We supply a large appliance maker that sells floor robots under its own name and reopens our price every year. It wants a low-priced robot vacuum with a water tank, for flats with hard floors, thin rugs and pets. Users want it to clean under furniture and along walls every day. They also want emptying, refilling and changing the mop to be one trip to the sink, done by hand without tools.

It works indoors at 5 to 35 °C, in dust, hair and damp air. It must notice stairs, furniture and being lifted. It must find its dock, keep water away from its electrics and not drip while it stands. IEC 60335-2-2 applies.

Two items are fixed. The customer's battery pack is 14.4 V, 2,600 mAh, 195 g and 39 x 71 x 38 mm. Its dock gives 19 V, 0.6 A through two contacts 74 mm apart under the nose.

We are a plastics moulder with hand assembly lines. Side slides in moulds need a good reason, and the line can't adjust or match parts.

| Target | Value |
|---|---|
| Yearly volume | 100,000 |
| Water | 330 ml |
| Dust | at least 230 ml |
| Sealed suction | at least 3,000 Pa |
| Power in normal cleaning | 40 W |
| Run time | at least 40 min |
| Recharge | at most 6 h |
| Height | at most 85 mm |
| Length and width, all included | at most 370 mm |
| Dry mass | at most 2.8 kg |
| Speed | at least 0.2 m/s |
| Sills | 12 mm |
| Water to the mop | adjustable, up to 4 ml/min |
| Push on furniture before it reacts | at most 4 N |
| Cleaning life | 500 h |

**Design reasoning**

**1. What the loads are**

With water the robot weighs about 2.73 kg, or 26.8 N. The hardest drive case is a wet mop that carries weight and drags. The others are a 12 mm sill, a knock at full speed and a jammed brush.

**2. Height decides the navigation**

Blower, air duct and lid stack up to 76 mm. A scanning turret about 20 mm high would leave 65 mm under the 85 mm limit, so it loses. A gyro, wheel encoders, five wall sensors, three cliff sensors and a bumper do the work. The body is a 320 mm disc with no corners to catch. Its axle lies 15 mm behind the middle, so to turn on the spot it must stand 15 mm off a wall.

**3. One cartridge for the trip to the sink**

A dust box under a top hatch and a separate tank would mean two things to carry and a hatch to seal. I put both in one rear cartridge, with the mop beneath.

- Water can stand 47 mm deep, so 330 ml needs about 7,000 mm². A horseshoe round the dust box gives 7,440 mm², or 350 ml before ribs, raised floor, catch recess and draft take about 19 ml. That leaves 331 ml. The filler is therefore a plain hole in the floor of the plug's recess, with the plug's bead right under it: a neck only 1 mm long would trap air above its rim and end at 324 ml, 6 ml short.
- A sprung latch holds the cartridge under the bay roof. Its well is walled off from the pump.
- The tank halves, manifold and dust box are ABS, welded ultrasonically. That needs no screws or glue round the water.

**4. Air path**

Dirt goes from the roller through a sloping inlet into the box, up through the filter, through the bay roof and forward to the blower. The slope lets the cartridge close on its inlet gasket as it slides home. The roof gasket is 3 mm foam in a 2 mm gap. The bought brushless blower is rated 25 W and 3,500 Pa.

**5. Wheels that follow the floor**

The belly is 11 mm up, so a 12 mm sill under it would lift fixed wheels off the floor. Each wheel therefore sits on a 55.5 mm arm that drops 26°, or 55.5 x sin 26° = 24 mm.

- The arm spring pulls 7.6 N at 34 mm from the pivot: 7.6 x 34 / 55.5 = 4.7 N at the tyre. A foam cushion adds about 2.5 N near the upper stop, making 7.2 N.
- If the mop takes all the remaining 12.4 N at a friction of 0.5, it drags with 6.2 N. Two tyres at 0.6 grip with 2 x 7.2 x 0.6 = 8.6 N. Both friction values are assumptions. Foam creeps, and below 1.4 N a cushion the drag wins, so its lasting force has to be tested.
- Each wheel then needs 3.1 N x 32.5 mm = 0.10 N m. Two gear stages of 16:1 would give 4.5 mN m x 16 x 0.81 = 0.06 N m. Three stages of 58.6:1 give 0.19 N m, and 80 rpm on a 65 mm tyre is 0.27 m/s.
- At 0.19 N m the last mesh carries 0.19 / 0.0176 = 11 N. With 5 mm of face, module 0.8 and a form factor of 0.25, that is 11 MPa. At the 0.7 N m current limit it is 40 MPa, near damp nylon's yield of about 45 MPa, so that limit must come down toward the 0.34 N m that a sill takes.
- The tyre's middle is 5.7 mm from the bronze bush's middle. Half the robot's weight bends the axle with 13.4 x 5.7 = 76 N mm, under 2 MPa.
- Acetal gears run against nylon ones. The nylon journal in the bush is 7.8 mm in an 8 mm bore, because nylon swells in damp air.

**6. Brushes and roller**

The side brushes reach 72 mm from axes 90 mm off centre, 2 mm past the body, so they sweep the foot of a wall. Two 5.5:1 stages turn 1.3 mN m into 0.03 N m, or 0.4 N at the tips. A jam's 0.13 N m puts 19 MPa on the last teeth, under half of damp nylon's yield. Each shaft runs in a moulded sleeve 12 mm long.

The roller's motor gives 7 mN m x 7.03 x 0.73 = 0.036 N m, or 1.9 N at the blades. Its driver limits the current and backs out a jam. What hair and rugs demand must be measured. With the guard unclipped, the roller slides 5 mm sideways and drops out.

**7. Metering water without dripping**

A gravity drip is cheaper but runs while the robot stands. A peristaltic pump pinches its hose at rest and delivers up to 5 ml/min. Four equal jets share the flow. Each drops about 145 Pa, while a 1° tilt across the outer pair makes 168 x sin 1° = 2.9 mm of water, or 29 Pa. The pump's contacts are dead unless it runs.

**8. Knocks and sills**

Two springs return the bumper with 1.6 N. The switches trip after about 1.7 mm, at 2.0 N of spring force. Rubber buffers take the last 1 mm of the 4 mm travel. At 0.27 m/s only 5 ms pass from switching to the buffers, too short to stop in, so the wall sensors must slow the robot first.

The bumper's front edge is 16 mm up. Behind it a 35° ramp and two skids raise the nose. For a wheel to climb 12 mm takes 13.4 N x 25.2 mm = 0.34 N m, within the 0.7 N m limit. Grip is the doubt: from rest, the edge of the sill asks for a friction of tan 51° = 1.2. Staggered tread blocks are there to catch the edge. Since 1.2 is twice the grip assumed for the tyres, these blocks must become taller and softer, so that they hook over it. Trials on a 12 mm sill with a wet mop have to set their height, and they may cost noise and wear.

**9. Power and wiring**

With every drive at its rating the robot draws 25 (fan) + 9.6 (roller) + 8.4 (wheels) + 2.4 (brushes) + 1.2 (pump) + 2.3 (electronics) = 49 W. In normal cleaning the controller therefore holds the fan to 16 W, which makes 40 W, and keeps full suction for rugs; what the slower fan still picks up has to be tested. All motors at their limits draw 7.8 A, so the fuse is 8 A and the battery plugs are rated 8.5 A. Battery, dock and key leads each have a plug that fits no other socket on the main board. The wheels' leads run down inboard of their housings. The pump's wires are clipped under the rear rim, clear of the latch.

**10. Making it at 100,000 a year**

- Shells, wheel housings, tank and dust box: moulded ABS, mostly 2 mm walls, 1° draft or 0.6° on deep walls. Edges where mould halves shut on each other lean 3°.
- Slides where two mould halves can't form the shape: vented side walls, bumper, hinge holes, the lid's catch and the lip that it hooks under, the caster's pin hole, the feet of the roller's gear case.
- Gears and gear cases: moulded acetal and nylon, with ABS lids on the brush drives. Pinions press onto knurled shafts.
- Tyres: TPU moulded over their hubs, so nothing is stretched on or glued.
- Roller core, blades and scraper: extruded and cut. Gaskets, foam pads and mop cloths: die-cut.
- Bought: motors, blower, pump, battery, switches, bushes, filter pack, hoses, bristles, screws.

**11. Assembly and service**

1. Build the wheel, brush and roller drives as closed units.
2. Fit caster, charge pads, buffers, speaker and brush drives to the chassis.
3. Drop the wheel arms into their saddles, screw down the roller drive, then the wheel housings.
4. Hook the springs; fit cliff sensors, blower and main board.
5. Fit duct, switches and sensors to the top shell; close it with six screws from below; add keys and lid.
6. Add bumper and strip, then battery, side brushes, roller and guard.
7. Weld the cartridge and leak-test it before lid, filter and mop go on.

No step adjusts or matches parts. Battery and side brushes come off with a screwdriver. Roller, filter and mop come off by hand. The pump is welded into the cartridge, so the two are replaced together.

**12. Check against the brief**

| Target | Verdict |
|---|---|
| 100,000 a year | suits moulding; price not costed |
| Water 330 ml | not shown: 350 - 19 = 331 ml calculated, but 0.2 mm less depth misses it; to be measured on moulded tanks, and the plug's recess made shallower if they fall short |
| Dust 230 ml | met, about 250 ml below the lid seam |
| Suction 3,000 Pa | blower rated 3,500 Pa at full power; with the fan held to 16 W about 3,500 x (16 / 25)^(2/3) = 2,600 Pa, so short of it in normal cleaning: the buyer must say whether full power counts; if not, the blower must give 3,000 Pa at 16 W; leakage to be tested |
| Power 40 W | met by the sum in normal cleaning: 49 - 25 + 16 = 40 W with the fan held back; 49 W with all drives at rating; to be tested |
| Run time 40 min | 37.4 Wh / 40 W = 56 min on a new pack, or 46 min at 49 W; aged pack to be tested |
| Recharge 6 h | 2.6 / 0.6 = 4.3 h plus the final taper; to be tested |
| Height 85 mm | met, 76.6 mm over the trim |
| Length and width 370 mm | met, 329 x 324 mm over mop and brushes |
| Dry mass 2.8 kg | 2.4 kg estimated; to be weighed |
| Speed 0.2 m/s | met, 0.27 m/s |
| Sill 12 mm | missed from rest by the sum: friction of 1.2 needed, 0.6 assumed; the front edge clears it and the torque suffices, but belly and mop drag over the edge; to be tested with the new tread |
| Water 4 ml/min, no drip | pump gives 5 ml/min, less when switched on and off; standing drip to be tested |
| Push 4 N | 2.0 N from springs at a slow touch; friction and switches to be tested |
| Life 500 h | to be tested; the brushed motors are the weak spot, chosen for price; if they fail, longer-lived ones must replace them |
| IEC 60335-2-2 | to be tested |
| Stairs, furniture, lifting, dock | cliff sensors, bumper and a lift switch at each wheel are drawn, four dock receivers only specified, with chambers drawn for them; to be tested |
| Water off electrics | pump in a drained room apart from the water; spills to be tested |
| 5 to 35 °C, damp air | fits allow for nylon's swelling; heat and damp to be tested |
| Battery and dock | met; pocket at least 39.8 x 71.8 x 39 mm, pads 74 mm apart |

The model that follows still has the old tread and the 0.7 N m limit. The tread holds up its release, because a new one alters the tyres' mould.

design.py (build123d, millimetres) builds the pieces and their assembly, and ends with product, the parts list, where each made piece names the folder of its shop programs. Its other words: bodies: what moves as one, the first standing still; joins: how the copies of a body hold; joints: a tree, each at 0 in the pose drawn; stops: copies that meet at the end of a range; couples: gears, screws, belts and cables; followers: pushed along until they touch; rolls: how it runs on the floor; springs: their two ends; cables: drawn only; order: each copy with the way it comes from, and how far; show: about six seconds of the product at work; along: threaded on before the wire is fixed; bends: pressed aside as the other moves; limbs: a latch, tab or flap that bends as part of its piece; yearly: how many are made in a year; spec: the ratings, loads, sizes and flows of such a product; drives: what moves each axis; tools: tool points with their payload. Part 1 of 4:

FILE: design.py
"""It drives toward -x; its left side is -y. Body and cartridge pieces are built where they sit in the closed robot."""

import math

from build123d import *


# ---- moulding and fastening
WALL, RIB = 2, 1.2
DRAFT, DEEP_DRAFT = 1, 0.6
SHUT_OFF = 3  # the lean of edges at which the mould's halves shut on each other
SHUT_OFF_RUN = math.tan(math.radians(SHUT_OFF))
FILLET, ROOT = WALL / 2, WALL / 4  # inside corners between walls, and at the roots of ribs and bosses
PLAY = 0.2  # between moulded pieces that move
SCREW, SCREW_PILOT, SCREW_HOLE, BOSS = 2.9, 2.3, 3.2, 6.5  # thread-forming screws
SMALL, SMALL_PILOT, SMALL_HOLE, SMALL_BOSS = 2.2, 1.7, 2.5, 5
SUNK_HEAD, SMALL_SUNK_HEAD = 5.5, 3.8  # ISO 7050 countersunk heads on the underside
LEAD_IN = 0.4
GEAR_HUB, GEAR_GATE = 9, 3.6  # a gear is gated on its hub, so far from its axis that the vestige runs clear of the pin's seat
DIRECTOR, DIRECTOR_W = 0.35, 0.6  # energy directors of the ultrasonic welds
PIN, PIN_L, PIN_HOLE, PIN_BORE = 2, 14, 2.05, 2.2  # ISO 2338 gear pins
TINY, TINY_PILOT = 1.7, 1.35  # for the microswitches
GRIP = 0.08  # of a knurled pin or barbed tab that is pressed into plastic
HOOK_W, HOOK_T, HOOK_L, HOOK_BARB, HOOK_WINDOW, HOOK_HOLD = 6, 1.5, 12, 0.7, 2.2, 50  # snap hooks of roller guard and mop plate
TAB_BARB, TAB_RAMP = 0.35, 2  # on the contacts' legs
SIDES = (-1, 1)

# ---- body
R = 160
HEIGHT, FLOOR_Z = 76, 11
FLOOR = FLOOR_Z + WALL
DECK = HEIGHT - WALL
DECK_UNDER = DECK - WALL
R_TOP = R - 0.7  # the side wall leans in by its draft
R_IN, R_IN_TOP = R - 2.2, R_TOP - 2.2
RIM_IN, RIM_ROUND, LID_R, DECK_R = 150.5, 3.5, 146, 151
SHELL_X, BUMPER_X, BUMPER_TRAVEL = 0.5, -7.5, 4
TRIM_R, TRIM_X, TRIM_W, TRIM_SINK, TRIM_H, TRIM_SEAM = 61.5, -25, 6, 0.7, 1.3, -12
TRIM_GATE = (TRIM_X + TRIM_R, 0)  # under the bow; the lid has a dimple for its vestige
LID_PEGS, LID_PEG_D = [(-20, s * 122) for s in SIDES], 2.4
KEY_X, KEY_Y, KEY_D, KEY_RING, KEY_TRAVEL = -99, 11.5, 13, 18, 0.25
VENT_ROWS, VENT_HOLES, VENT_Z, VENT_PITCH, VENT_H = 7, 5, 43, 5.6, 2.8
VENT_START, VENT_SPAN, VENT_STAGGER = 75.2, 16.5, 2.7  # degrees from the rear
WINDOW_Z, WINDOW_X, GLUE_GAP = (37, 59), -30, 0.08
MULLIONS = [s * y for y in (17, 40, 85) for s in SIDES]  # behind the window, between the wall sensors
ROOF, RIM_Z = 65, 69  # undersides of the bay's roof and of the rim behind it
BAY_X, BAY_Y, SHOULDER_X, BAY_FLARE = 12, 73.5, 61.5, 25.5  # the flared walls lie on y = x + BAY_FLARE
TALL_RIB, RAIL = 2.4, 5
LATCH_RIB_Y = 9  # ribs under the rear rim
WIRE_R, WIRE_Z, WIRE_CLIP, WIRE_SLIT = 148.5, 70.5, 45, 1  # the pump's wires under that rim: their way, the bearing of their clips, and the slit that grips them

# ---- chassis
NOSE_R, NOSE_SHIFT, KERB = 150.5, 3, 24
CHIN_Z, CHIN_R, CHIN_X = 18, (134.8, 144.8), (-69, -62)  # the ramp under the nose: its top, its foot and head, where it runs out
SKID_Y, SKID_X, SKID_Z = 27, (-124, -108, -98, -84), 4  # two skids lift the nose onto a 15 sill and leave the caster 4 to climb
SHELL_SCREWS = [(x, s * y) for x, y in ((-130, 21), (-64.5, 83), (72, 120)) for s in SIDES]
SHELL_TOWER = 60
BOARD_SCREWS, BOARD_Z, BOARD_T = [(-98, -36), (-98, 36), (-28, -30), (-28, 58)], 55, 1.6
SOCKET_SIZES = {  # side entry: half width, mouth, back, height, how far the plug stands out
    "PH2": (3.95, 4.4, 1.6, 5.5, 2), "PH3": (4.95, 4.4, 1.6, 5.5, 2), "PH4": (5.95, 4.4, 1.6, 5.5, 2), "PH8": (9.95, 4.4, 1.6, 5.5, 2),  # JST PH
    "GH2": (2.9, 2.45, 1.6, 4.25, 2.4), "GH4": (4.15, 2.45, 1.6, 4.25, 2.4), "GH5": (4.75, 2.45, 1.6, 4.25, 2.4), "GH12": (9.15, 2.45, 1.6, 4.25, 2.4),  # JST GH
    "MF3": (4.85, 4.95, 4.95, 5.6, 7)}  # Molex Micro-Fit 3.0
SOCKETS = {  # on the main board: kind, x, y, turn
    "battery": ("MF3", -83, -18.5, 0), "left wheel": ("PH8", -49, -57, 0), "left cliff": ("GH4", -78, -59, 0), "left bump": ("GH2", -86.5, -59, 0), "left brush": ("PH2", -95, -57, 0),
    "right wheel": ("PH8", -49, 65, 180), "fan": ("PH4", -66.5, 65, 180), "right cliff": ("GH4", -78, 67, 180), "right bump": ("GH2", -86.5, 67, 180), "right brush": ("PH2", -95, 65, 180),
    "walls": ("GH12", -110, -39.5, -45), "cliff": ("GH4", -119, 10, -90), "keys": ("GH5", -115.2, 40.05, -119), "charge": ("PH3", -107.5, 49.9, -119),
    "roller": ("PH2", -15, -34, 90), "speaker": ("GH2", -13, 14, 90), "pump": ("PH2", -15, 28, 90), "switch": ("GH2", -13, 42, 90)}
SOCKET_CLIPS, SOCKET_CLIP_D = [(SOCKETS["battery"][1] + s * 5.15, SOCKETS["battery"][2] - 0.35) for s in SIDES], 2.4  # the Micro-Fit's retaining clips
BATTERY, BATTERY_AT, BATTERY_PAD, BATTERY_ROOF = (39, 71, 38), (-56.5, -36.5), (30, 60, 1.5), 1.6  # with sleeve, tabs and protection board
BATTERY_Z = FLOOR + 1  # on the foam pad
COUPLER_AT, COUPLER, COUPLER_Z, COUPLER_BAY = (-83, -39.5), (6, 10), (23, 38), (-87.5, -55, -32.5)  # the battery's plug; its bay: front, left, right
BATTERY_SCREWS = [(-83, -14), (-52, -82.5), (-38, 6)]  # the cover carries the pack between them
FAN_AT, FAN_D, FAN_Z, FAN_H, FAN_EYE, FAN_SPOUT = (-60, 35), 56, 16, 31, 24, (4, 24)
NECK_D, NECK_Z = 32, 49
CASTER_X, CASTER_ROOM, CASTER_Z, CASTER_D, CASTER_W, CASTER_TRAIL, AXLE_PIN, AXLE_PIN_L = -108, 40, 27, 22, 12, 7, 3, 16
CASTER_STEM, CASTER_COLLAR, CASTER_HEM, CASTER_TOP = 6, 8.6, 16, 41
PAD_AT, PAD_SIZE, PAD_TAB, CONTACT_T = (-114, 37), (18, 14), 5, 0.4
SPEAKER_AT, SPEAKER_D, SPEAKER_H = (47, 87.4), 20, 4
ROCKER_AT, ROCKER_CUT = (16, 157.6, 43), (13.7, 8.5)  # main switch on the right side
SENSOR_T, SENSOR_HOLE, SENSOR_PEG, EYE = 1.2, 2.4, 2.15, 4.4  # an eye is the chamber of one 3 mm emitter or receiver
WALL_HOLE, WALL_POST = 2.9, 4.2  # the wall board's clearance holes, and the posts that carry its pegs
CLIFF_SPOTS, CLIFF_Z = [(-137.5, 0, 90), (-66.5, 120.5, -90), (-66.5, -120.5, 90)], 28  # x, y, heading of the socket's end
CLIFF_EYES, CLIFF_SCREW, CLIFF_SOCKET, CLIFF_WINDOW = 3.5, -9.5, 10.5, (13.6, 7, 0.5)
WALL_SPOTS, WALL_Z, WALL_ARC, WALL_SPAN, WALL_SOCKET = [(143.2, 180 + a) for a in (-58, -22, 0, 22, 58)], 59.7, (134.5, 150.5), 67, (137.6, 213.5)  # radius, bearing
WALL_NOTCH, HOOD, HOOD_EAR, HOOD_EYES, HOOD_HOMING = 11, (27.4, 14, 9.6), 16.2, 10.2, 3.8
KEY_BOARD_Z, KEY_FLANGE, KEY_SCREW_Y, KEY_SOCKET = 66.9, DECK - RIB - 0.4, 28, (-12.5, 24)
BUMPER_BOSSES, BUMPER_TONGUES = ([180 + s * a for a in bearings for s in SIDES] for bearings in ((8, 30, 56), (8, 56, 80)))
BUMPER_BOSS_R, BUMPER_BOSS_Z = 154.6, KERB + PLAY + WALL
BUMPER_Z, SKIRT_X = FLOOR_Z - PLAY, (-110, -80)  # between these, the lower edge rises to the strip
STRIP_R, STRIP_Z, STRIP_X = (146, 157.5), (16, CHIN_Z - PLAY), -74.5
BUMPER_PEG, BUMPER_PEG_D = (-121, 70), 4.4
BUMPER_SPRING = dict(wire=0.4, outer=6, active_coils=14, free_length=26, fitted_length=17)
BUMPER_SPRING_AT = (-151, 33, 31.5)
BUFFER_AT, BUFFER_D, BUFFER_H, BUFFER_SQUEEZE = (-133, 48, 31.5), 10, 4, 1  # they take the last of the bumper's travel
PUSHER_AT, BUMP_SWITCH_Z = (-114, 100), 63

# ---- wheels
WHEEL_X, WHEEL_Y, WHEEL_D, WHEEL_W, HUB_D, TREADS = 15, 110.5, 65, 14, 57, 24
WHEEL_Z = WHEEL_D / 2
PINION_TEETH, PINION_L, SHIFT, BACKLASH = 12, 5, 0.3, 0.12
WHEEL_STAGES = [(0.5, 46), (0.6, 50), (0.8, 44)]  # module, teeth of the larger gear
FIRST_X, SECOND_X, ARM = (sum(m * (PINION_TEETH + z) / 2 for m, z in WHEEL_STAGES[:k]) for k in (1, 2, 3))
PIVOT_X, CASE_Y, DROP = WHEEL_X - ARM, 119.5, 26
CASE_W, CASE_SPLIT, GEAR_LOW, GEAR_STEP, GEAR_HIGH = 16, 8, 3, 8.6, 13
ARM_NOSE, ARM_TAIL, SLEEVE_R, SLEEVE_L, TRUNNION = 14.7, 21, 14.4, 21, 8
ARM_EARS = [(18, -19.6), (18, 19.6), (ARM + 23.8, 0)]
AXLE_D, AXLE_FLATS, BUSH_D, BUSH_L, BUSH_Z, HUB_WEB = 8, 5.4, 12, 6, -6.3, -11.5
AXLE_GATE = 2.4  # on the axle's end; the hub has a groove for its vestige
JOURNAL, MOULDED_BORE = AXLE_D - 0.08, AXLE_D + 0.1
BUSH_JOURNAL = AXLE_D - PLAY  # nylon swells in damp air, and the bronze bush doesn't
HORN_W, HORN_T, HORN_L = 7, 3, 38
GUSSET_EDGE = (ARM_NOSE + 0.5, CASE_SPLIT), (ARM_NOSE + 2, CASE_W - HORN_T)  # under the horn
FINGER_X, FINGER_T, FINGER_L = (-9, -6), 2.3, 34  # works the lift switch
WELL_X, WELL_Y, WELL_TOP = (-56.5, 50), (101, 136.7), 56
HOUSING_SCREWS = [(-62.5, 104), (55.5, 108), (10, 142.7)]
# On its stop each wheel is pressed down with 7.2 N: 4.7 by the spring (2.9 at full drop), which is all that the robot holds down with its cartridge out,
# and 2.5 by a foam cushion, which lets go within 2.5 of drop. So the wheels keep their grip when the wet mop takes weight
ARM_SPRING = dict(wire=0.7, outer=7, active_coils=42, free_length=42, fitted_length=80)
CUSHION, CUSHION_X = (10, 14, 5), 3  # microcellular foam, squeezed 25 % at 24 kPa
ARM_SPRING_Y, ARM_SPRING_Z = CASE_Y + CASE_W - HORN_T / 2, 66.5
POST_X, POST_L, POST_W, POST_LIP = PIVOT_X + HORN_W / 2 + ARM_SPRING["fitted_length"], 4, 3, 1.4
MOTOR_370, MOTOR_500, MOTOR_SHAFT, MOTOR_PITCH = (24.4, 30.8), (32, 19.5), 2, 17  # can diameter and length
MOTOR_BOSS, MOTOR_BOSS_H, MOTOR_SHAFT_L, MOTOR_TAPPED = 6.5, 1.6, 8, 3.8
SWITCH_SIZE, SWITCH_PITCH, SWITCH_HINGE, SWITCH_REACH, SWITCH_LIFT, SWITCH_SWING = (12.8, 6.5, 5.8), 6.5, (-5.4, 5.3), 26, 15, 14.5
SWITCH_TABS, SWITCH_LEVER_W = 5.08, 3.2
SWITCH_PRESSED = 12.5  # degrees; it switches at 7.4, with 2.3 mm in hand at the tip; past 10.5 the thin lever flexes, drawn as a further swing

# ---- side brushes
BRUSH_AT, BRUSH_R, BRUSH_POSE, BRUSH_DROOP = (-90, 90), 72, -72, 10
BRUSH_STAGE, BRUSH_HEADING = (0.5, 66), 232
BRUSH_CENTRES = BRUSH_STAGE[0] * (PINION_TEETH + BRUSH_STAGE[1]) / 2 - 0.1  # the teeth push the bearings 0.2 apart in their play, and keep a contact ratio of 1.3
BRUSH_IDLER_SHIFT = -0.5  # of its large nylon wheel, which swells toward the motor's pinion in damp air
BRUSH_CASE_R, BRUSH_Z, BRUSH_SQUARE, BRUSH_HUB_Z, BRUSH_ARM_Z, BRUSH_ARM = 19.5, 20.5, 5.4, (4.5, 10.7), 8.2, (12, 22)
BRUSH_RIM, BRUSH_STEP, BRUSH_SEAT = BRUSH_Z + 13, BRUSH_Z + 7.6, BRUSH_Z + 11.5
BRUSH_EARS, BRUSH_EAR_T = [(-23.5, 0), (BRUSH_CENTRES + 23.5, 0)], 1.6

# ---- roller
ROLLER_R, ROLLER_HALF, ROLLER_CORE, ROLLER_BORE, ROLLER_SQUARE = 19, 72, 21, 8, 4.5
ROLLER_POSE = 45
ROLLER_BUSH = 6  # across and long; the idle end runs in it on the same pin as the caster wheel
BRISTLE_R, BLADE_R, BRISTLE_V = ROLLER_R + 1.3, ROLLER_R + 0.2, 12  # the floor bends both back; the rows lead by so many degrees at their ends
ROLLER_SLIDE = 5  # with the guard off, the roller slides so far to the right, out of its drive, and drops out
ROLLER_END = ROLLER_HALF + WALL - ROLLER_SLIDE / 2 + 0.3  # where its block begins
TUNNEL_Y, TUNNEL_R, TUNNEL_TOP = 77, 21, 40
SLOPE, BOX_FACE, GASKET_T, GASKET_GAP = 51, 37.8, 3, 1.9  # the dust box's sloping face: angle, distance from the origin
INLET_Y, INLET_Z, FLAP_T, FLAP_OPEN = 42, 26.5, 0.1, 45
BLOCK_W, BLOCK_L, BLOCK_TOP = 12, 11, 25
POCKET_END = ROLLER_END + BLOCK_L + ROLLER_SLIDE + 0.4
IDLER_TEETH, ROLLER_TEETH, ROLLER_TRAIN = 36, 22, (100, 120, 148)  # headings from gear to gear
DRIVE_Y, DRIVE_FEET, DRIVE_FOOT_Z = -TUNNEL_Y - WALL - PLAY, (-17, 17), 4
GUARD_HOOKS, GUARD_Z, MOUTH_X = [(x, s * y) for x, y in ((-27, 66), (29, 82.5)) for s in SIDES], FLOOR_Z - 1.8, (-19.3, 21)

# ---- cartridge
PULLED, PULLED_CLEAR = 155, 100
TANK_Z, TANK_SEAM, TANK_TOP, TANK_X, TANK_FLARE = 10, 50, 63, 62, 24
BOX_X, BOX_Y, BOX_ROUND, BOX_Z, BOX_SEAM = (18, 106), (68, 75), 46, FLOOR + PLAY, 42
BOX_RIM, CORD, CORD_SQUEEZE = 2.4, (1.5, 2), 0.3  # sponge cord that seals lid and filter
HINGE_X, KNUCKLE_D, KNUCKLES, LID_OPEN = 15.6, 4.4, (50, 55, 61, 66), 224.5
FILTER_X, FILTER_Y, FILTER_Z, GRID_X, GRID_Y, GRID = (26, 87), 54, 51, (32, 82), 46, (3, 4)
FILTER_WALL, FILTER_REBATE = 2.3, CORD[0] * (1 - CORD_SQUEEZE) + PLAY
GRIP_X, GRIP_Y, FINGER_Y = (42, 68), 64, 67.5
CATCH_X, CATCH_Y, CATCH_Z, CATCH_T, CATCH_LIP, CATCH_BEND = 113, 14, 52, 1, 60, 9
CATCH_SHELF, CATCH_TOP, CATCH_PULL = 11.5, 64.4, 116
PLUG_AT, PLUG_HEADING, PLUG_D, PLUG_L, PLUG_DIMPLE = (91, -91), 51, 28, 35, (15.5, 5.5)
FILLER, FILLER_D, FILL_LEVEL, TETHER, TETHER_D = 14, 18, 59, -7, 3  # filler and stud along the plug; water rises to the underside of its recess
AIR_VALVE_AT, AIR_VALVE_D = (89, 73), 3.6
TANK_GATE = (95, 20)  # under the tank's floor; the mop plate is open under its vestige
TANK_POSTS, PEG_D, PEG_L = [(x, s * y) for x, y in ((70, 81), (101, 113)) for s in SIDES], 4.4, 6
MOP_HOOKS = [(137, s * 64.2) for s in SIDES]
CLIP_AT, CLIP_SPAN, CLIP_T, CLIP_SLIT = (70, 52), 32, 1.6, 1.4  # the mop plate's front clips, each on a springy bridge
SEAM_LIP = 1.2  # depth of the tank's stepped seam
DRY_X, DRY_Y = 122, 68  # the dry room for pump and latch
LATCH_X, LATCH_Y, LATCH_Z, LATCH_TOP, LATCH_TRAVEL, LATCH_NOSE = 137, 17, 42.5, 67, 4, (4.4, 13)
LATCH_COVER_X, LATCH_COVER_Y, LATCH_SCREW = 133, 36, (146, 27)
LATCH_SPRING = dict(wire=0.5, outer=8, active_coils=5, free_length=19, fitted_length=10.5)
LATCH_SPRING_X, HOLD_Y, HOLD_Z = 147, 30, 30
CONTACT_BEARING, CONTACT_SIZE, CONTACT_NECK, CONTACT_R, CONTACT_Z, PROBE_R = 21, (21, 5), 6, (151, R), 64.2, 153
CONTACT_LEG, PAD_LEG, PAD_HALF = 7.7, 6.5, 9.5
CONTACT_BARB, PAD_BARB = CONTACT_Z - TANK_TOP + WALL + 0.1, CONTACT_T + WALL + 0.1  # down the leg, just behind the wall
PUMP_AT, PUMP_HEAD, PUMP_MOTOR, PUMP_FLATS, PUMP_FOOT, PUMP_Z, PUMP_PORT = (139, 44), 18, 12, 10, 16, (36, 43), 4.5
HOSE_D, HOSE_BORE, HOSE_BEND, NIPPLE_D, NIPPLE_L = 4, 2, 7.5, 2.6, 5
INTAKE, DIP_NIPPLE, FEED_NIPPLE = (120, 46), (127.5, 58.5), (127.5, 22)  # the water passes under the dry room's wall, in the manifold
MANIFOLD_T, CHANNEL, JET, BRANCH_X, OUTLET_X, OUTLET_Y = 2.2, (1.6, 1), (0.7, 0.5), 116, 112, (28, 84)  # channels and jets: width, depth
OUTLETS, MANIFOLD_TOP, BORE = [(OUTLET_X, s * y) for y in OUTLET_Y for s in SIDES], TANK_Z + MANIFOLD_T, 1.2
MOP_T, MOP_PILE, MOP_BACKING, MOP_PLATE_Z, MOP_BRIM, MOP_X = 6, 4, 3, 8, 7, 65  # the floor presses pile and backing 1 together
TAPE_AT, TAPE_SIZE = (95, 55), (26, 60)


# ---------------------------------------------------------------- sketch and feature helpers
def polar(r, degrees, x=0, y=0):
    return x + r * math.cos(math.radians(degrees)), y + r * math.sin(math.radians(degrees))


def disc(d, x=0, y=0):
    return Face(Wire.make_circle(d / 2, Plane((x, y, 0))))


def discs(d, spots):
    return Sketch([disc(d, *spot) for spot in spots])


def outline(*corners):
    """A polygon; a third number rounds that corner."""
    turn = sum(a[0] * b[1] - a[1] * b[0] for a, b in zip(corners, corners[1:] + corners[:1]))
    face = Face(Wire.make_polygon([c[:2] for c in corners[:: 1 if turn > 0 else -1]]))
    for x, y, r in (c for c in corners if len(c) > 2 and c[2]):
        face = face.fillet_2d(r, [face.vertices().sort_by_distance((x, y, 0))[0]])
    return face


def rect(x0, x1, y0, y1, r=0):
    return outline((x0, y0, r), (x1, y0, r), (x1, y1, r), (x0, y1, r))


def square(w, h, x=0, y=0, r=0):
    return rect(x - w / 2, x + w / 2, y - h / 2, y + h / 2, r)


def symmetric(*corners):
    """A polygon from its +y half."""
    return outline(*corners, *((c[0], -c[1], *c[2:]) for c in reversed(corners)))


def hull(*circles):
    """The outline that wraps circles (x, y, r), given counterclockwise."""
    ring = list(zip(circles, circles[1:] + circles[:1]))
    normals = [math.degrees(math.atan2(b[1] - a[1], b[0] - a[0]) - math.acos((a[2] - b[2]) / math.dist(a[:2], b[:2]))) for a, b in ring]
    edges = []
    for k, (a, b) in enumerate(ring):
        start, sweep = normals[k - 1], (normals[k] - normals[k - 1]) % 360
        edges.append(Edge.make_three_point_arc(*(polar(a[2], start + sweep * t, *a[:2]) for t in (0, 0.5, 1))))
        edges.append(Edge.make_line(polar(a[2], normals[k], *a[:2]), polar(b[2], normals[k], *b[:2])))
    return Face(Wire(edges))


def slot(a, b, d):
    return hull((*a, d / 2), (*b, d / 2))


def grown(face, by):
    return Face(face.face().outer_wire().offset_2d(by, kind=Kind.INTERSECTION))


def both_sides(face):
    return Sketch([*face.faces(), *(-f.mirror(Plane.XZ) for f in face.faces())])


def prism(sketch, z0, z1, draft=DRAFT, on=Plane.XY):
    """The sketch drawn from z0 to z1, full size at z0 and narrowing by the draft."""
    solids = []
    for face in sketch.faces():
        solid = Solid.extrude(face.moved(Pos(0, 0, z0)), (0, 0, z1 - z0))
        if draft:
            flanks = [f for f in solid.faces() if abs(f.normal_at().Z) < 0.5]
            solid = solid.draft(flanks, Plane((0, 0, z0), z_dir=(0, 0, z1 - z0)), draft)
        solids.append(solid.moved(on.location))
    return Part(solids)


def across(profile, y0, y1, draft=0):
    """A side profile (x, z) drawn from y0 to y1."""
    return prism(profile, -y0, -y1, draft, Plane.XZ)


def along(profile, x0, x1, draft=DRAFT):
    """An end profile (y, z) drawn from x0 to x1."""
    return prism(profile, x0, x1, draft, Plane.YZ)


def turned(*corners):
    """A profile (r, z) revolved about z."""
    return Solid.revolve(outline(*corners).moved(Plane.XZ.location), 360, Axis.Z)


def pad(sketch, z0, z1, draft=DRAFT):
    add(prism(sketch, z0, z1, draft).solids())


def pocket(sketch, z0, z1, draft=DRAFT):
    add(prism(sketch, z0, z1, draft).solids(), mode=Mode.SUBTRACT)


def holes(d, spots, z0, z1):
    pocket(discs(d, spots), z0, z1, 0)


def pilots(d, spots, mouth, end):
    """Deep cored holes for screws: drafted, and of this size 4 below the mouth."""
    pocket(discs(d + 0.08, spots), mouth, end, DEEP_DRAFT)


def lead_ins(d, spots, face, way, size=LEAD_IN):
    """Chamfers at the mouths of holes that run that way from a face."""
    pocket(discs(d + 2 * size, spots), face, face + way * (size + 0.1), 45)


def sunk_holes(spots, face, end, d=SCREW_HOLE, head=SUNK_HEAD):
    holes(d, spots, face, end)
    lead_ins(d, spots, face, 1, (head - d) / 2)


def pegs(d, spots, root, tip):
    """Locating pegs with a lead-in."""
    neck = tip - math.copysign(0.8, tip - root)
    pad(discs(d, spots), root, neck, 0)
    pad(discs(d, spots), neck, tip, 25)


def director(plan, inside, face, way):
    """An energy director round a plan: drawn as moulded, sunk into the piece with which it melts."""
    pad(plan(inside + DIRECTOR_W) - plan(inside), face, face + way * DIRECTOR, 35)


def remove(*solids):
    add([s for solid in solids for s in solid.solids()], mode=Mode.SUBTRACT)


def inside_corners(piece, z=None):
    """The sharp inside corners that the last feature left on a piece; with a height, only those that lie on it."""
    faces = [(face, set(face.edges())) for face in piece.faces()]

    def hollow(edge):
        normals = [face.normal_at(edge @ 0.5) for face, edges in faces if edge in edges]
        return normals[0].get_angle(normals[-1]) > 30 and piece.part.is_inside(edge @ 0.5 + (normals[0] - normals[-1]) * 0.02)
    return piece.edges(Select.LAST).filter_by(lambda edge: z is None or all(abs((edge @ t).Z - z) < 0.001 for t in (0, 0.4, 1))).filter_by(hollow)


def rounded(shape, r, open_at):
    """A room with its edges rounded, but for those of its mouth at this height."""
    return Part([solid.fillet(r, solid.edges().filter_by(lambda edge: abs(edge.center().Z - open_at) > 0.001)) for solid in shape.solids()])


def posts(d, spots, root, tip, draft=DRAFT, r=ROOT):
    """Round posts, blended into the wall that they stand on."""
    buried, foot = root - math.copysign(ROOT, tip - root), d / 2 + 1.2 * r
    post = turned((0, buried), (foot, buried), (foot, root), (d / 2, root, r), (d / 2 - abs(tip - root) * math.tan(math.radians(draft)), tip), (0, tip))
    add([post.moved(Pos(*spot)) for spot in spots])


def bosses(spots, root, tip, d=BOSS, pilot=SCREW_PILOT):
    """Screw bosses, cored down to the wall that they stand on."""
    posts(d, spots, root, tip)
    pilots(pilot, spots, tip, root)


def towers(spots, back, tip, d, hole, grip):
    """Tall bosses, hollowed from the back of their wall up to the length that the screw grips."""
    way = math.copysign(1, tip - back)
    posts(d, spots, back + way * WALL, tip, DEEP_DRAFT, FILLET)
    pocket(discs(d - 2.8, spots), back, tip - way * grip, DEEP_DRAFT)
    (pilots if grip > WALL else holes)(hole, spots, tip, tip - way * grip)


def hook_place(spot):
    """A snap hook's place: x toward its barb, which looks outboard."""
    return Pos(*spot) * Rot(0, 0, math.copysign(90, spot[1]))


def hook_nose(root):
    return root + HOOK_L - 0.08 + (HOOK_BARB + PLAY) / math.tan(math.radians(HOOK_HOLD))


def hook_taper(side, back, root):
    """A side profile as wide as a hook, which narrows from its root, because the mould shuts off along its edges."""
    width = HOOK_W + 2 * (root - back) * SHUT_OFF_RUN
    return (across(side, -HOOK_W, HOOK_W) & prism(square(2 * HOOK_W, width), back, root + 2 * HOOK_L, SHUT_OFF)).solid()


def hook_blades(spots, back, root):
    """The steel that rises through a plate to form the undersides of its hooks' barbs."""
    top = hook_nose(root)
    side = outline((-0.2, back), (HOOK_WINDOW, back), (HOOK_WINDOW - (top - back) * SHUT_OFF_RUN, top), (HOOK_BARB + PLAY, top), (0, root + HOOK_L - 0.08))
    return Part([hook_place(spot) * hook_taper(side, back, root) for spot in spots])


def hooks(spots, back, root):
    """Snap hooks on a plate. Their barbs are ramped both ways: 10 N pull each off."""
    nose, tip = hook_nose(root), HOOK_BARB + PLAY
    side = outline((-HOOK_T - 0.1, root), (tip, root), (tip, nose + 0.6), (-0.3, nose + 3), (0.2 - HOOK_T, nose + 3))
    add([hook_place(spot) * hook_taper(side, back, root) for spot in spots])
    remove(hook_blades(spots, back, root))


def hook_keepers(spots, under, ends=1):
    """Slots through a floor, each with the wall that a hook catches on."""
    pad(Sketch([hook_place(spot) * rect(0.1, 1.7, -HOOK_W / 2 - ends, HOOK_W / 2 + ends) for spot in spots]), under + WALL, under + HOOK_L, DEEP_DRAFT)
    pocket(Sketch([hook_place(spot) * rect(-HOOK_T - 1, 0.1, -HOOK_W / 2 - PLAY, HOOK_W / 2 + PLAY) for spot in spots]), under, under + WALL + FILLET, 0)


def on_slope(distance, z):
    """The point (x, z) of the plane that lies parallel to the dust box's sloping face at this distance from the origin."""
    return (distance - z * math.cos(math.radians(SLOPE))) / math.sin(math.radians(SLOPE)), z


def slope_place(distance):
    """The middle of the dirt inlet on that plane, z toward the dust box."""
    x, z = on_slope(BOX_FACE, INLET_Z)
    return Pos(x, 0, z) * Rot(0, SLOPE, 0) * Pos(0, 0, distance - BOX_FACE)


def inlet_window(distance):
    x = slope_place(distance).position.X
    return square(9, 2 * INLET_Y, x, 0, 2)


def sensor_place(spot, z=0):
    """A wall sensor's place: x along the rim, y inward."""
    return Pos(*polar(*spot), z) * Rot(0, 0, spot[1] + 90)


def sensor_posts(end):
    """A screw holds one ear of each wall hood, a peg the other."""
    return [tuple((sensor_place(spot) * Pos(end * HOOD_EAR, 0)).position)[:2] for spot in WALL_SPOTS]


def cliff_place(spot, z=0):
    """A cliff sensor's place, midway between its eyes: x toward its socket."""
    return Pos(*spot[:2], z) * Rot(0, 0, spot[2])


def cliff_screws():
    return [tuple((cliff_place(spot) * Pos(CLIFF_SCREW, 0)).position)[:2] for spot in CLIFF_SPOTS]


def at_cliffs(sketch):
    return Sketch([cliff_place(spot) * face for spot in CLIFF_SPOTS for face in sketch.faces()])


def brush_place(side):
    return Pos(BRUSH_AT[0], side * BRUSH_AT[1]) * Rot(0, 0, side * BRUSH_HEADING)


def switch_holes(place):
    """The first takes a screw, the second a peg."""
    return [tuple((place * Pos(s * SWITCH_PITCH / 2, 0)).position)[:2] for s in SIDES]


def switch_rails(place):
    """The case lies between them, with 0.1 of play over its whole length."""
    x, y, _ = place.position
    faces = (1.55, 1.55 + RIB), (1.45 - SWITCH_SIZE[1] - RIB, 1.45 - SWITCH_SIZE[1])
    return Sketch([rect(x + a, x + b, y - 6, y + 6) for a, b in faces])


def switch_place(side, x, y, z):
    """A microswitch lying flat on z, its lever ahead and pointing outboard; pressed home, the lever's tip is at x, y."""
    slope = SWITCH_LIFT - SWITCH_PRESSED
    along_lever, out = polar(0.15, slope + 90, *polar(SWITCH_REACH, slope, *SWITCH_HINGE))
    flat = Pos(x + out, side * (y - along_lever), z) * Rot(0, 0, 90)
    return flat if side > 0 else flat * Pos(0, 0, SWITCH_SIZE[2]) * Rot(0, 180, 0)


def dropped(x, z):
    """Where an edge of the wheel arm, upright and x behind the pivot, crosses the height z once the wheel has dropped."""
    return PIVOT_X + x / math.cos(math.radians(DROP)) + (z - WHEEL_Z) * math.tan(math.radians(DROP))


def bump_switch_place(side):
    return switch_place(side, PUSHER_AT[0] + BUMPER_TRAVEL, PUSHER_AT[1], BUMP_SWITCH_Z)


def lift_switch_place(side):
    """On the wheel housing, behind the arm's finger, which presses it when the wheel hangs free."""
    roof = WELL_TOP + WALL
    return switch_place(side, dropped(FINGER_X[1], roof + (SWITCH_SIZE[2] + SWITCH_LEVER_W) / 2), CASE_Y + CASE_SPLIT + FINGER_T - 0.5, roof)


# ---------------------------------------------------------------- body
def body_skin(bottom=FLOOR_Z):
    return turned((0, bottom), (R, bottom), (R_TOP, HEIGHT, RIM_ROUND), (0, HEIGHT))


def body_room():
    """The inside of the top shell, with the channel that cores out its rim."""
    channel = (R_IN_TOP - 0.5, DECK - 0.5), (RIM_IN + 2.5, DECK - 0.5), (RIM_IN + 2, DECK_UNDER)
    return turned((0, FLOOR_Z - 1), (R_IN, FLOOR_Z - 1), (R_IN_TOP, DECK_UNDER), *channel, (0, DECK_UNDER))


def bay_plan(by=0, front=BAY_X):
    """The cartridge's bay, widened by so much."""
    flare = BAY_FLARE + by * math.sqrt(2)
    return symmetric((front - by, BAY_Y + by), (SHOULDER_X - by, BAY_Y + by), (SHOULDER_X - by, SHOULDER_X - by + flare), (R + 30 + by, R + 30 + by + flare))


def bay_opening():
    return prism(bay_plan(0.5), FLOOR_Z - 1, RIM_Z, DEEP_DRAFT)


def rocker_hole():
    x, y, z = ROCKER_AT
    return across(square(*ROCKER_CUT, x, z), R, y - 2.4)


def duct_plan(by=0):
    x0, x1, y, r = GRID_X[0] - 5, GRID_X[1] + 5, GRID_Y + 2, 6
    return hull((x0, r - y, r + by), (x1 - r, r - y, r + by), (x1 - r, y - r, r + by), (*FAN_AT, NECK_D / 2 + 1 + by))


def tray_plan(by):
    """The sunken part of the deck: the bay's roof and the floor of the duct."""
    return (bay_plan(TALL_RIB + by) & disc(2 * (LID_R - 3 + by))) + duct_plan(0.7 + FILLET + by)


def vent_slots(side):
    """The side vent's grooves and the slots through them, drawn along y."""
    grooves, slots = [], []
    for row in range(-(VENT_ROWS // 2), VENT_ROWS // 2 + 1):
        z, start = VENT_Z + row * VENT_PITCH, VENT_START + abs(row) * VENT_STAGGER
        x = [polar(R, start - k * VENT_SPAN / VENT_HOLES)[0] for k in range(VENT_HOLES + 1)]
        grooves.append(slot((x[0] + 1, z), (x[-1] - 1, z), VENT_H + 0.6))
        slots += [rect(a + 1, b - 1, z - VENT_H / 2 + 0.3, z + VENT_H / 2 - 0.3) for a, b in zip(x, x[1:])]
    groove_floor = turned((0, FLOOR_Z), (R - 0.9, FLOOR_Z), (R_TOP - 0.9, HEIGHT), (0, HEIGHT))
    span = side * (R + 1), side * 0.8 * R
    return across(Sketch(grooves), *span) - groove_floor, across(Sketch(slots), *span)


def probe_spots():
    return [polar(PROBE_R, s * CONTACT_BEARING) for s in SIDES]


def make_top_shell():
    keys = slot((KEY_X, -KEY_Y), (KEY_X, KEY_Y), KEY_RING + 5)
    with BuildPart() as shell:
        add(body_skin())
        remove(body_room(), turned((0, DECK), (RIM_IN, DECK), (RIM_IN + 1, HEIGHT), (0, HEIGHT)))
        # the bumper takes the place of wall and rim in front, the cartridge that of the wall behind
        front = prism(rect(-R - 9, SHELL_X + 0.4, -R - 9, R + 9), HEIGHT + 1, FLOOR_Z - 1, DEEP_DRAFT)
        remove(front - prism(disc(2 * DECK_R), DECK_UNDER, DECK, 0), bay_opening())
        for side in SIDES:
            remove(*vent_slots(side))
        # bay roof and duct floor, with the air window, the fan's neck and the latch's slot
        pad(tray_plan(WALL), DECK_UNDER, ROOF)
        fillet(inside_corners(shell), FILLET)
        pad(disc(NECK_D, *FAN_AT), ROOF, NECK_Z)
        fillet(inside_corners(shell), FILLET)
        remove(rounded(prism(tray_plan(0), DECK, ROOF + WALL), 0.8, DECK))
        pad(Sketch([square(80, RIB, 62, s * 62) for s in SIDES] + [square(RIB, 150, 112, 0)]), ROOF + WALL, DECK)
        fillet(inside_corners(shell, ROOF + WALL), ROOT)
        pegs(LID_PEG_D, [(GRID_X[1] + 6.8, s * 30) for s in SIDES], ROOF + WALL, ROOF + WALL + 2.5)  # with the tray's front wall they locate the duct
        pocket(disc(NECK_D - 2 * WALL, *FAN_AT), ROOF + WALL, NECK_Z + 1.6)
        holes(FAN_EYE, [FAN_AT], NECK_Z, NECK_Z + 1.6)
        pocket(rect(*GRID_X, 2 - GRID_Y, GRID_Y - 2, 3), ROOF + WALL, ROOF)
        pocket(rect(LATCH_X - 1, LATCH_X + LATCH_NOSE[0] + 0.3, -LATCH_NOSE[1] - 1, LATCH_NOSE[1] + 1), ROOF + WALL + FILLET, ROOF)
        latch_rib = outline((LID_R - 2, ROOF), (RIM_IN + 1.5, ROOF), (R_IN, RIM_Z + 0.5), (R_IN, DECK), (LID_R - 2, DECK))
        for y in (-LATCH_RIB_Y, LATCH_RIB_Y):  # they hold the latch down all the way from the rim to its slot
            add(prism(rect(LID_R - 2, R_IN, y - 0.7, y + 0.7), DECK - 0.4, ROOF) & across(latch_rib, -R, R))
        for side in SIDES:  # clips that hold the pump's wires up, out of the cartridge's way
            pad(Rot(0, 0, side * WIRE_CLIP) * rect(LID_R - 2, WIRE_R + WALL, -RIB / 2, RIB / 2), DECK_UNDER, RIM_Z)
            pocket(Rot(0, 0, side * WIRE_CLIP) * square(WIRE_SLIT, 2 * RIB, WIRE_R), RIM_Z, DECK_UNDER, DEEP_DRAFT)
        pocket(keys, DECK, DECK_UNDER)
        holes(LID_PEG_D + PLAY, LID_PEGS, DECK, DECK_UNDER)
        # bosses for the chassis, the boards, the bumper switches and the pump's contact pins
        bosses(SHELL_SCREWS, DECK_UNDER, SHELL_TOWER)
        bosses([(KEY_X, s * KEY_SCREW_Y) for s in SIDES], DECK_UNDER + 1, KEY_BOARD_Z, SMALL_BOSS, SMALL_PILOT)
        bosses(sensor_posts(-1), DECK_UNDER, WALL_Z, SMALL_BOSS, SMALL_PILOT)
        posts(WALL_POST, sensor_posts(1), DECK_UNDER, WALL_Z, DEEP_DRAFT)
        pegs(SENSOR_PEG, sensor_posts(1), WALL_Z, WALL_Z - 4)
        seat = BUMP_SWITCH_Z + SWITCH_SIZE[2]
        for side in SIDES:
            pilot, peg = switch_holes(bump_switch_place(side))
            pad(discs(4, [pilot, peg]), DECK_UNDER, seat)
            pad(switch_rails(bump_switch_place(side)), DECK_UNDER, seat - 1, DEEP_DRAFT)
            pegs(1.9, [peg], seat, seat - 3)
            holes(TINY_PILOT, [pilot], seat, DECK)
        pad(discs(6.6, probe_spots()), DECK_UNDER + 1.6, ROOF + 1.5)
        holes(3.6, probe_spots(), ROOF, DECK_UNDER)
        pocket(Sketch([Rot(0, 0, s * CONTACT_BEARING) * square(1.6, 4, PROBE_R, 2 * s) for s in SIDES]), ROOF, DECK_UNDER - 1.5)
        # flat seat for the main switch
        x, y, z = ROCKER_AT
        pad(rect(x - 9.5, x + 9.5, y - 2.2, y - 0.4), DECK - 0.4, z - 7, DEEP_DRAFT)
        remove(across(square(16.5, 12, x, z, 1.5), R + 1, y, DRAFT), rocker_hole())
    return shell.part


def trim_plan(width):
    legs = (-R, 0), (TRIM_X, 0)
    return (slot(*legs, 2 * TRIM_R + width) - slot(*legs, 2 * TRIM_R - width)) & disc(2 * (LID_R - 3) + width - TRIM_W)


def make_lid():
    keys = [(KEY_X, s * KEY_Y) for s in SIDES]
    with BuildPart() as lid:
        add(turned((0, DECK), (LID_R, DECK), (LID_R, DECK + 0.8), (LID_R - 1.2, HEIGHT), (0, HEIGHT)))
        pocket(trim_plan(TRIM_W + PLAY), HEIGHT, HEIGHT - TRIM_SINK, 0)
        holes(3.6, [TRIM_GATE], HEIGHT - TRIM_SINK, HEIGHT - TRIM_SINK - 0.5)
        pocket(slot(*keys, KEY_RING + 2), HEIGHT, HEIGHT - 0.3, 0)
        holes(KEY_RING + PLAY, keys, DECK, HEIGHT)
        pegs(LID_PEG_D, LID_PEGS, DECK, DECK_UNDER - 0.5)
    return lid.part


def make_trim():
    top = HEIGHT - TRIM_SINK + TRIM_H
    with BuildPart() as trim:
        pad(trim_plan(TRIM_W), HEIGHT - TRIM_SINK, top, 0)
        chamfer(trim.faces().sort_by(Axis.Z)[-1].edges(), 0.4)
        pocket(square(1.4, 2 * R, TRIM_SEAM), top, top - 0.5, 40)  # the seams between legs and bow
    return trim.part


def make_light_guide():
    keys = [(KEY_X, s * KEY_Y) for s in SIDES]
    with BuildPart() as guide:
        pad(slot(*keys, KEY_RING + 4), DECK, DECK - RIB)
        pad(discs(KEY_RING, keys), DECK, HEIGHT)
        holes(KEY_D + 2 * PLAY, keys, DECK - RIB, HEIGHT)
    return guide.part


def make_key():
    with BuildPart() as key:
        pad(disc(KEY_D + 3), KEY_FLANGE, KEY_FLANGE - RIB)
        pad(disc(KEY_D), KEY_FLANGE, HEIGHT + 0.2)
        chamfer(key.faces().sort_by(Axis.Z)[-1].edges(), 0.4)
        pocket(disc(KEY_D - 3) - disc(2.6), KEY_FLANGE - RIB, HEIGHT - 1.3)  # the stem stands on the switch
    return key.part


def make_duct():
    with BuildPart() as duct:
        pad(duct_plan(0.5), ROOF + WALL, DECK - PLAY)
        fillet(duct.faces().sort_by(Axis.Z)[-1].edges(), WALL)
        pocket(duct_plan(-1), ROOF + WALL, DECK - PLAY - 1.4)
        fillet(inside_corners(duct), 0.7)
        director(duct_plan, -0.55, ROOF + WALL, -1)
        pad(Sketch([slot((22, -14), (-12, 2), RIB), slot((22, 16), (-22, 28), RIB)]), DECK - PLAY - 1.4, ROOF + WALL + PLAY)  # guide vanes
        fillet(inside_corners(duct), ROOT)
    return duct.part


def window_plug(gap=0):
    """The bumper's window opening; it narrows toward its ends, so that a knock wedges the window into its seat."""
    return along(rect(-R - 9, R + 9, WINDOW_Z[0] + gap, WINDOW_Z[1] - gap), -R - 1, WINDOW_X - gap, DEEP_DRAFT) - bumper_room(gap)


def bumper_room(by=0):
    return turned((0, BUMPER_Z - 1), (R_IN + by, BUMPER_Z - 1), (R_IN_TOP + by, DECK + 0.1, 1), (RIM_IN, HEIGHT - 1), (RIM_IN + 0.5, HEIGHT + 1), (0, HEIGHT + 1))


def bumper_screws():
    return [polar(BUMPER_BOSS_R, a) for a in BUMPER_BOSSES]


def bumper_chin():
    """What the bumper gives up in front, so that a sill passes under it."""
    (ahead, behind), low = SKIRT_X, BUMPER_Z - 1
    return across(outline((-2 * R, low), (behind, low), (behind, BUMPER_Z), (ahead, STRIP_Z[0]), (-2 * R, STRIP_Z[0])), -2 * R, 2 * R)


def make_bumper():
    x, y, z = BUMPER_SPRING_AT
    anvil_x, anvil_y, anvil_z = BUFFER_AT
    striker = anvil_x - BUFFER_H + BUFFER_SQUEEZE - BUMPER_TRAVEL
    bore = BUMPER_SPRING["outer"] - 2 * BUMPER_SPRING["wire"]
    with BuildPart() as bumper:
        add(body_skin(BUMPER_Z))
        remove(bumper_room(), prism(rect(BUMPER_X, R + 9, -R - 9, R + 9), 0, HEIGHT + 1, 0), bumper_chin())
        inner = []  # bosses, tongues that ride on the chassis's kerb, spigots that grip the springs, strikers and switch pushers
        for bearing, (bx, by) in zip(BUMPER_BOSSES, bumper_screws()):
            web = Rot(0, 0, bearing) * rect(BUMPER_BOSS_R, R_IN + 1, -1, 1)
            inner += prism(disc(SMALL_BOSS + PLAY, bx, by) + web, BUMPER_BOSS_Z, STRIP_Z[1]).solids()
        for bearing in BUMPER_TONGUES:
            tongue = Rot(0, 0, bearing) * rect(math.hypot(*polar(NOSE_R, bearing, NOSE_SHIFT)) - 2.5, R_IN + 1, -3, 3)
            inner += prism(tongue, BUMPER_BOSS_Z, KERB + PLAY).solids()
        for side in SIDES:
            inner += along(disc(7.4, side * y, z), -R, x).solids()
            inner += along(disc(bore + GRIP, side * y, z), x, x + 2.5, 0).solids()
            inner += along(disc(bore + GRIP, side * y, z), x + 2.5, x + 5, 10).solids()
            grid = square(13.2, 2, side * anvil_y, anvil_z) + [square(2, 8, side * anvil_y + offset, anvil_z) for offset in (-6.6, 0, 6.6)]
            inner += along(grid, -R, striker, DEEP_DRAFT).solids()
            inner += along(square(6, WALL + 0.2, side * PUSHER_AT[1], BUMP_SWITCH_Z + SWITCH_SIZE[2] / 2), PUSHER_AT[0] - 13, PUSHER_AT[0]).solids()
        within = turned((0, BUMPER_Z), (R_IN + 0.6, BUMPER_Z), (R_IN_TOP + 0.6, DECK), (0, DECK))
        for y_post in MULLIONS:
            post = along(rect(y_post - 3, y_post + 3, WINDOW_Z[0] - 3, WINDOW_Z[1] + 3), -R, WINDOW_X)
            inner += (post - prism(disc(2 * (R_IN - WALL)), 0, HEIGHT, 0)).solids()
        add([solid & within for solid in inner])
        remove(window_plug(), along(discs(3, [(s * y, z) for s in SIDES]), x + 5, x - 2.5, DEEP_DRAFT))
        pilots(SMALL_PILOT, bumper_screws(), STRIP_Z[1], STRIP_Z[1] + 6.5)
    return bumper.part


def make_bumper_window():
    with BuildPart() as window:
        add(window_plug(GLUE_GAP))
        add(body_skin(BUMPER_Z), mode=Mode.INTERSECT)
    return window.part


def make_bumper_strip():
    (x, y), (low, top) = BUMPER_PEG, STRIP_Z
    arc = (disc(2 * STRIP_R[1]) - disc(2 * STRIP_R[0])) & rect(-R, STRIP_X, -R, R)
    with BuildPart() as strip:
        pad(arc + both_sides(slot((x, y), (x - 12, y), 9)), top, low)
        pegs(BUMPER_PEG_D, [(x, s * y) for s in SIDES], top, CHIN_Z + WALL + 0.4)
        sunk_holes(bumper_screws(), low, top, SMALL_HOLE, SMALL_SUNK_HEAD)
    return strip.part


def tunnel(by=0):
    """The room for the roller, or with a wall's thickness the hump over it."""
    rear = BOX_FACE - GASKET_GAP - WALL + by
    x, top, foot = TUNNEL_R + by, TUNNEL_TOP + by, on_slope(rear, FLOOR)[0]
    profile = outline((-x, FLOOR_Z), (0.3 - x, 29 + 0.4 * by), (-10 - 0.4 * by, top), on_slope(rear, top), (foot, FLOOR), (foot + 0.1, FLOOR_Z))
    shape = across(profile, -R, R) & prism(rect(-R, R, -TUNNEL_Y - by, TUNNEL_Y + by), FLOOR_Z, top, DEEP_DRAFT)
    return shape if by else rounded(shape, FILLET, FLOOR_Z)


def stub_notch():
    """Where the roller's stub passes the tunnel's left end."""
    return prism(square(9.6, 2 * WALL + 4, 0, -TUNNEL_Y - 1), FLOOR_Z, ROLLER_R + 5, SHUT_OFF)


def battery_plan(by):
    return square(BATTERY[0] + 2 * by, BATTERY[1] + 2 * by, *BATTERY_AT, 0.5 + by)


def coupler_plan(by):
    """The bay for the battery's plug and the slack of its lead."""
    front, left, right = COUPLER_BAY
    return rect(front - by, BATTERY_AT[0], left - by, right + by, 0.5 + by)


def battery_cover_plan(by=0):
    ears = [slot((x, y), polar(9, inward, x, y), 8 + 2 * by) for (x, y), inward in zip(BATTERY_SCREWS, (0, 90, -90))]
    return battery_plan(2 + by) + coupler_plan(2 + by) + ears

def rail(side, wall, section):
    """A section (inward from the wall, z) drawn along a flared wall, y = x + wall."""
    run = Plane((0, side * wall, 0), x_dir=(1, -side, 0), z_dir=(-side, -1, 0))
    return prism(section, 0, -side * 2 * R, 0, run)


def pivot_gap(half):
    """The side view of the gap under a wheel arm's pivot; its edges lean for the mould's shut-off."""
    foot = half + (WHEEL_Z - FLOOR) * SHUT_OFF_RUN
    return outline((PIVOT_X - half, WHEEL_Z), (PIVOT_X + half, WHEEL_Z), (PIVOT_X + foot, FLOOR), (PIVOT_X - foot, FLOOR))


def saddle(y0, y1, half, seat):
    """A rib with a half-round seat for a wheel arm's pivot."""
    rib = prism(rect(-R, R, y0, y1), FLOOR, WHEEL_Z - PLAY) & across(pivot_gap(half), y0 - 1, y1 + 1)
    return rib - across(disc(2 * seat, PIVOT_X, WHEEL_Z), y0 - 1, y1 + 1)


def chin(by=0):
    """The room under the nose's 35 degree ramp, or with a wall's thickness the ramp itself."""
    (foot, head), (ahead, behind), low, high = CHIN_R, CHIN_X, FLOOR_Z + by, CHIN_Z + by
    cone = turned((foot - 0.3 * by, 0), (R + 9, 0), (R + 9, high), (head - 0.3 * by, high), (foot - 0.3 * by, low)).moved(Pos(NOSE_SHIFT, 0))
    run_out = outline((-2 * R, 0), (behind + 0.4 * by, 0), (behind + 0.4 * by, low), (ahead + 0.4 * by, high), (ahead + 0.4 * by, high + 1), (-2 * R, high + 1))
    return cone & across(run_out, -R - 9, R + 9).solid()


def chin_recesses(by=0):
    """Flat seats in the ramp, for the tabs of the bumper's strip and for the cliff sensors' windows."""
    x, y = BUMPER_PEG
    tabs = both_sides(rect(-R, x + BUMPER_TRAVEL + 5.2 + by, y - 5.2 - by, y + 5.2 + by, 2 + by))
    return Sketch([*tabs.faces(), *at_cliffs(square(CLIFF_WINDOW[0] + 0.6 + 2 * by, CLIFF_WINDOW[1] + 0.6 + 2 * by, r=1 + by)).faces()])
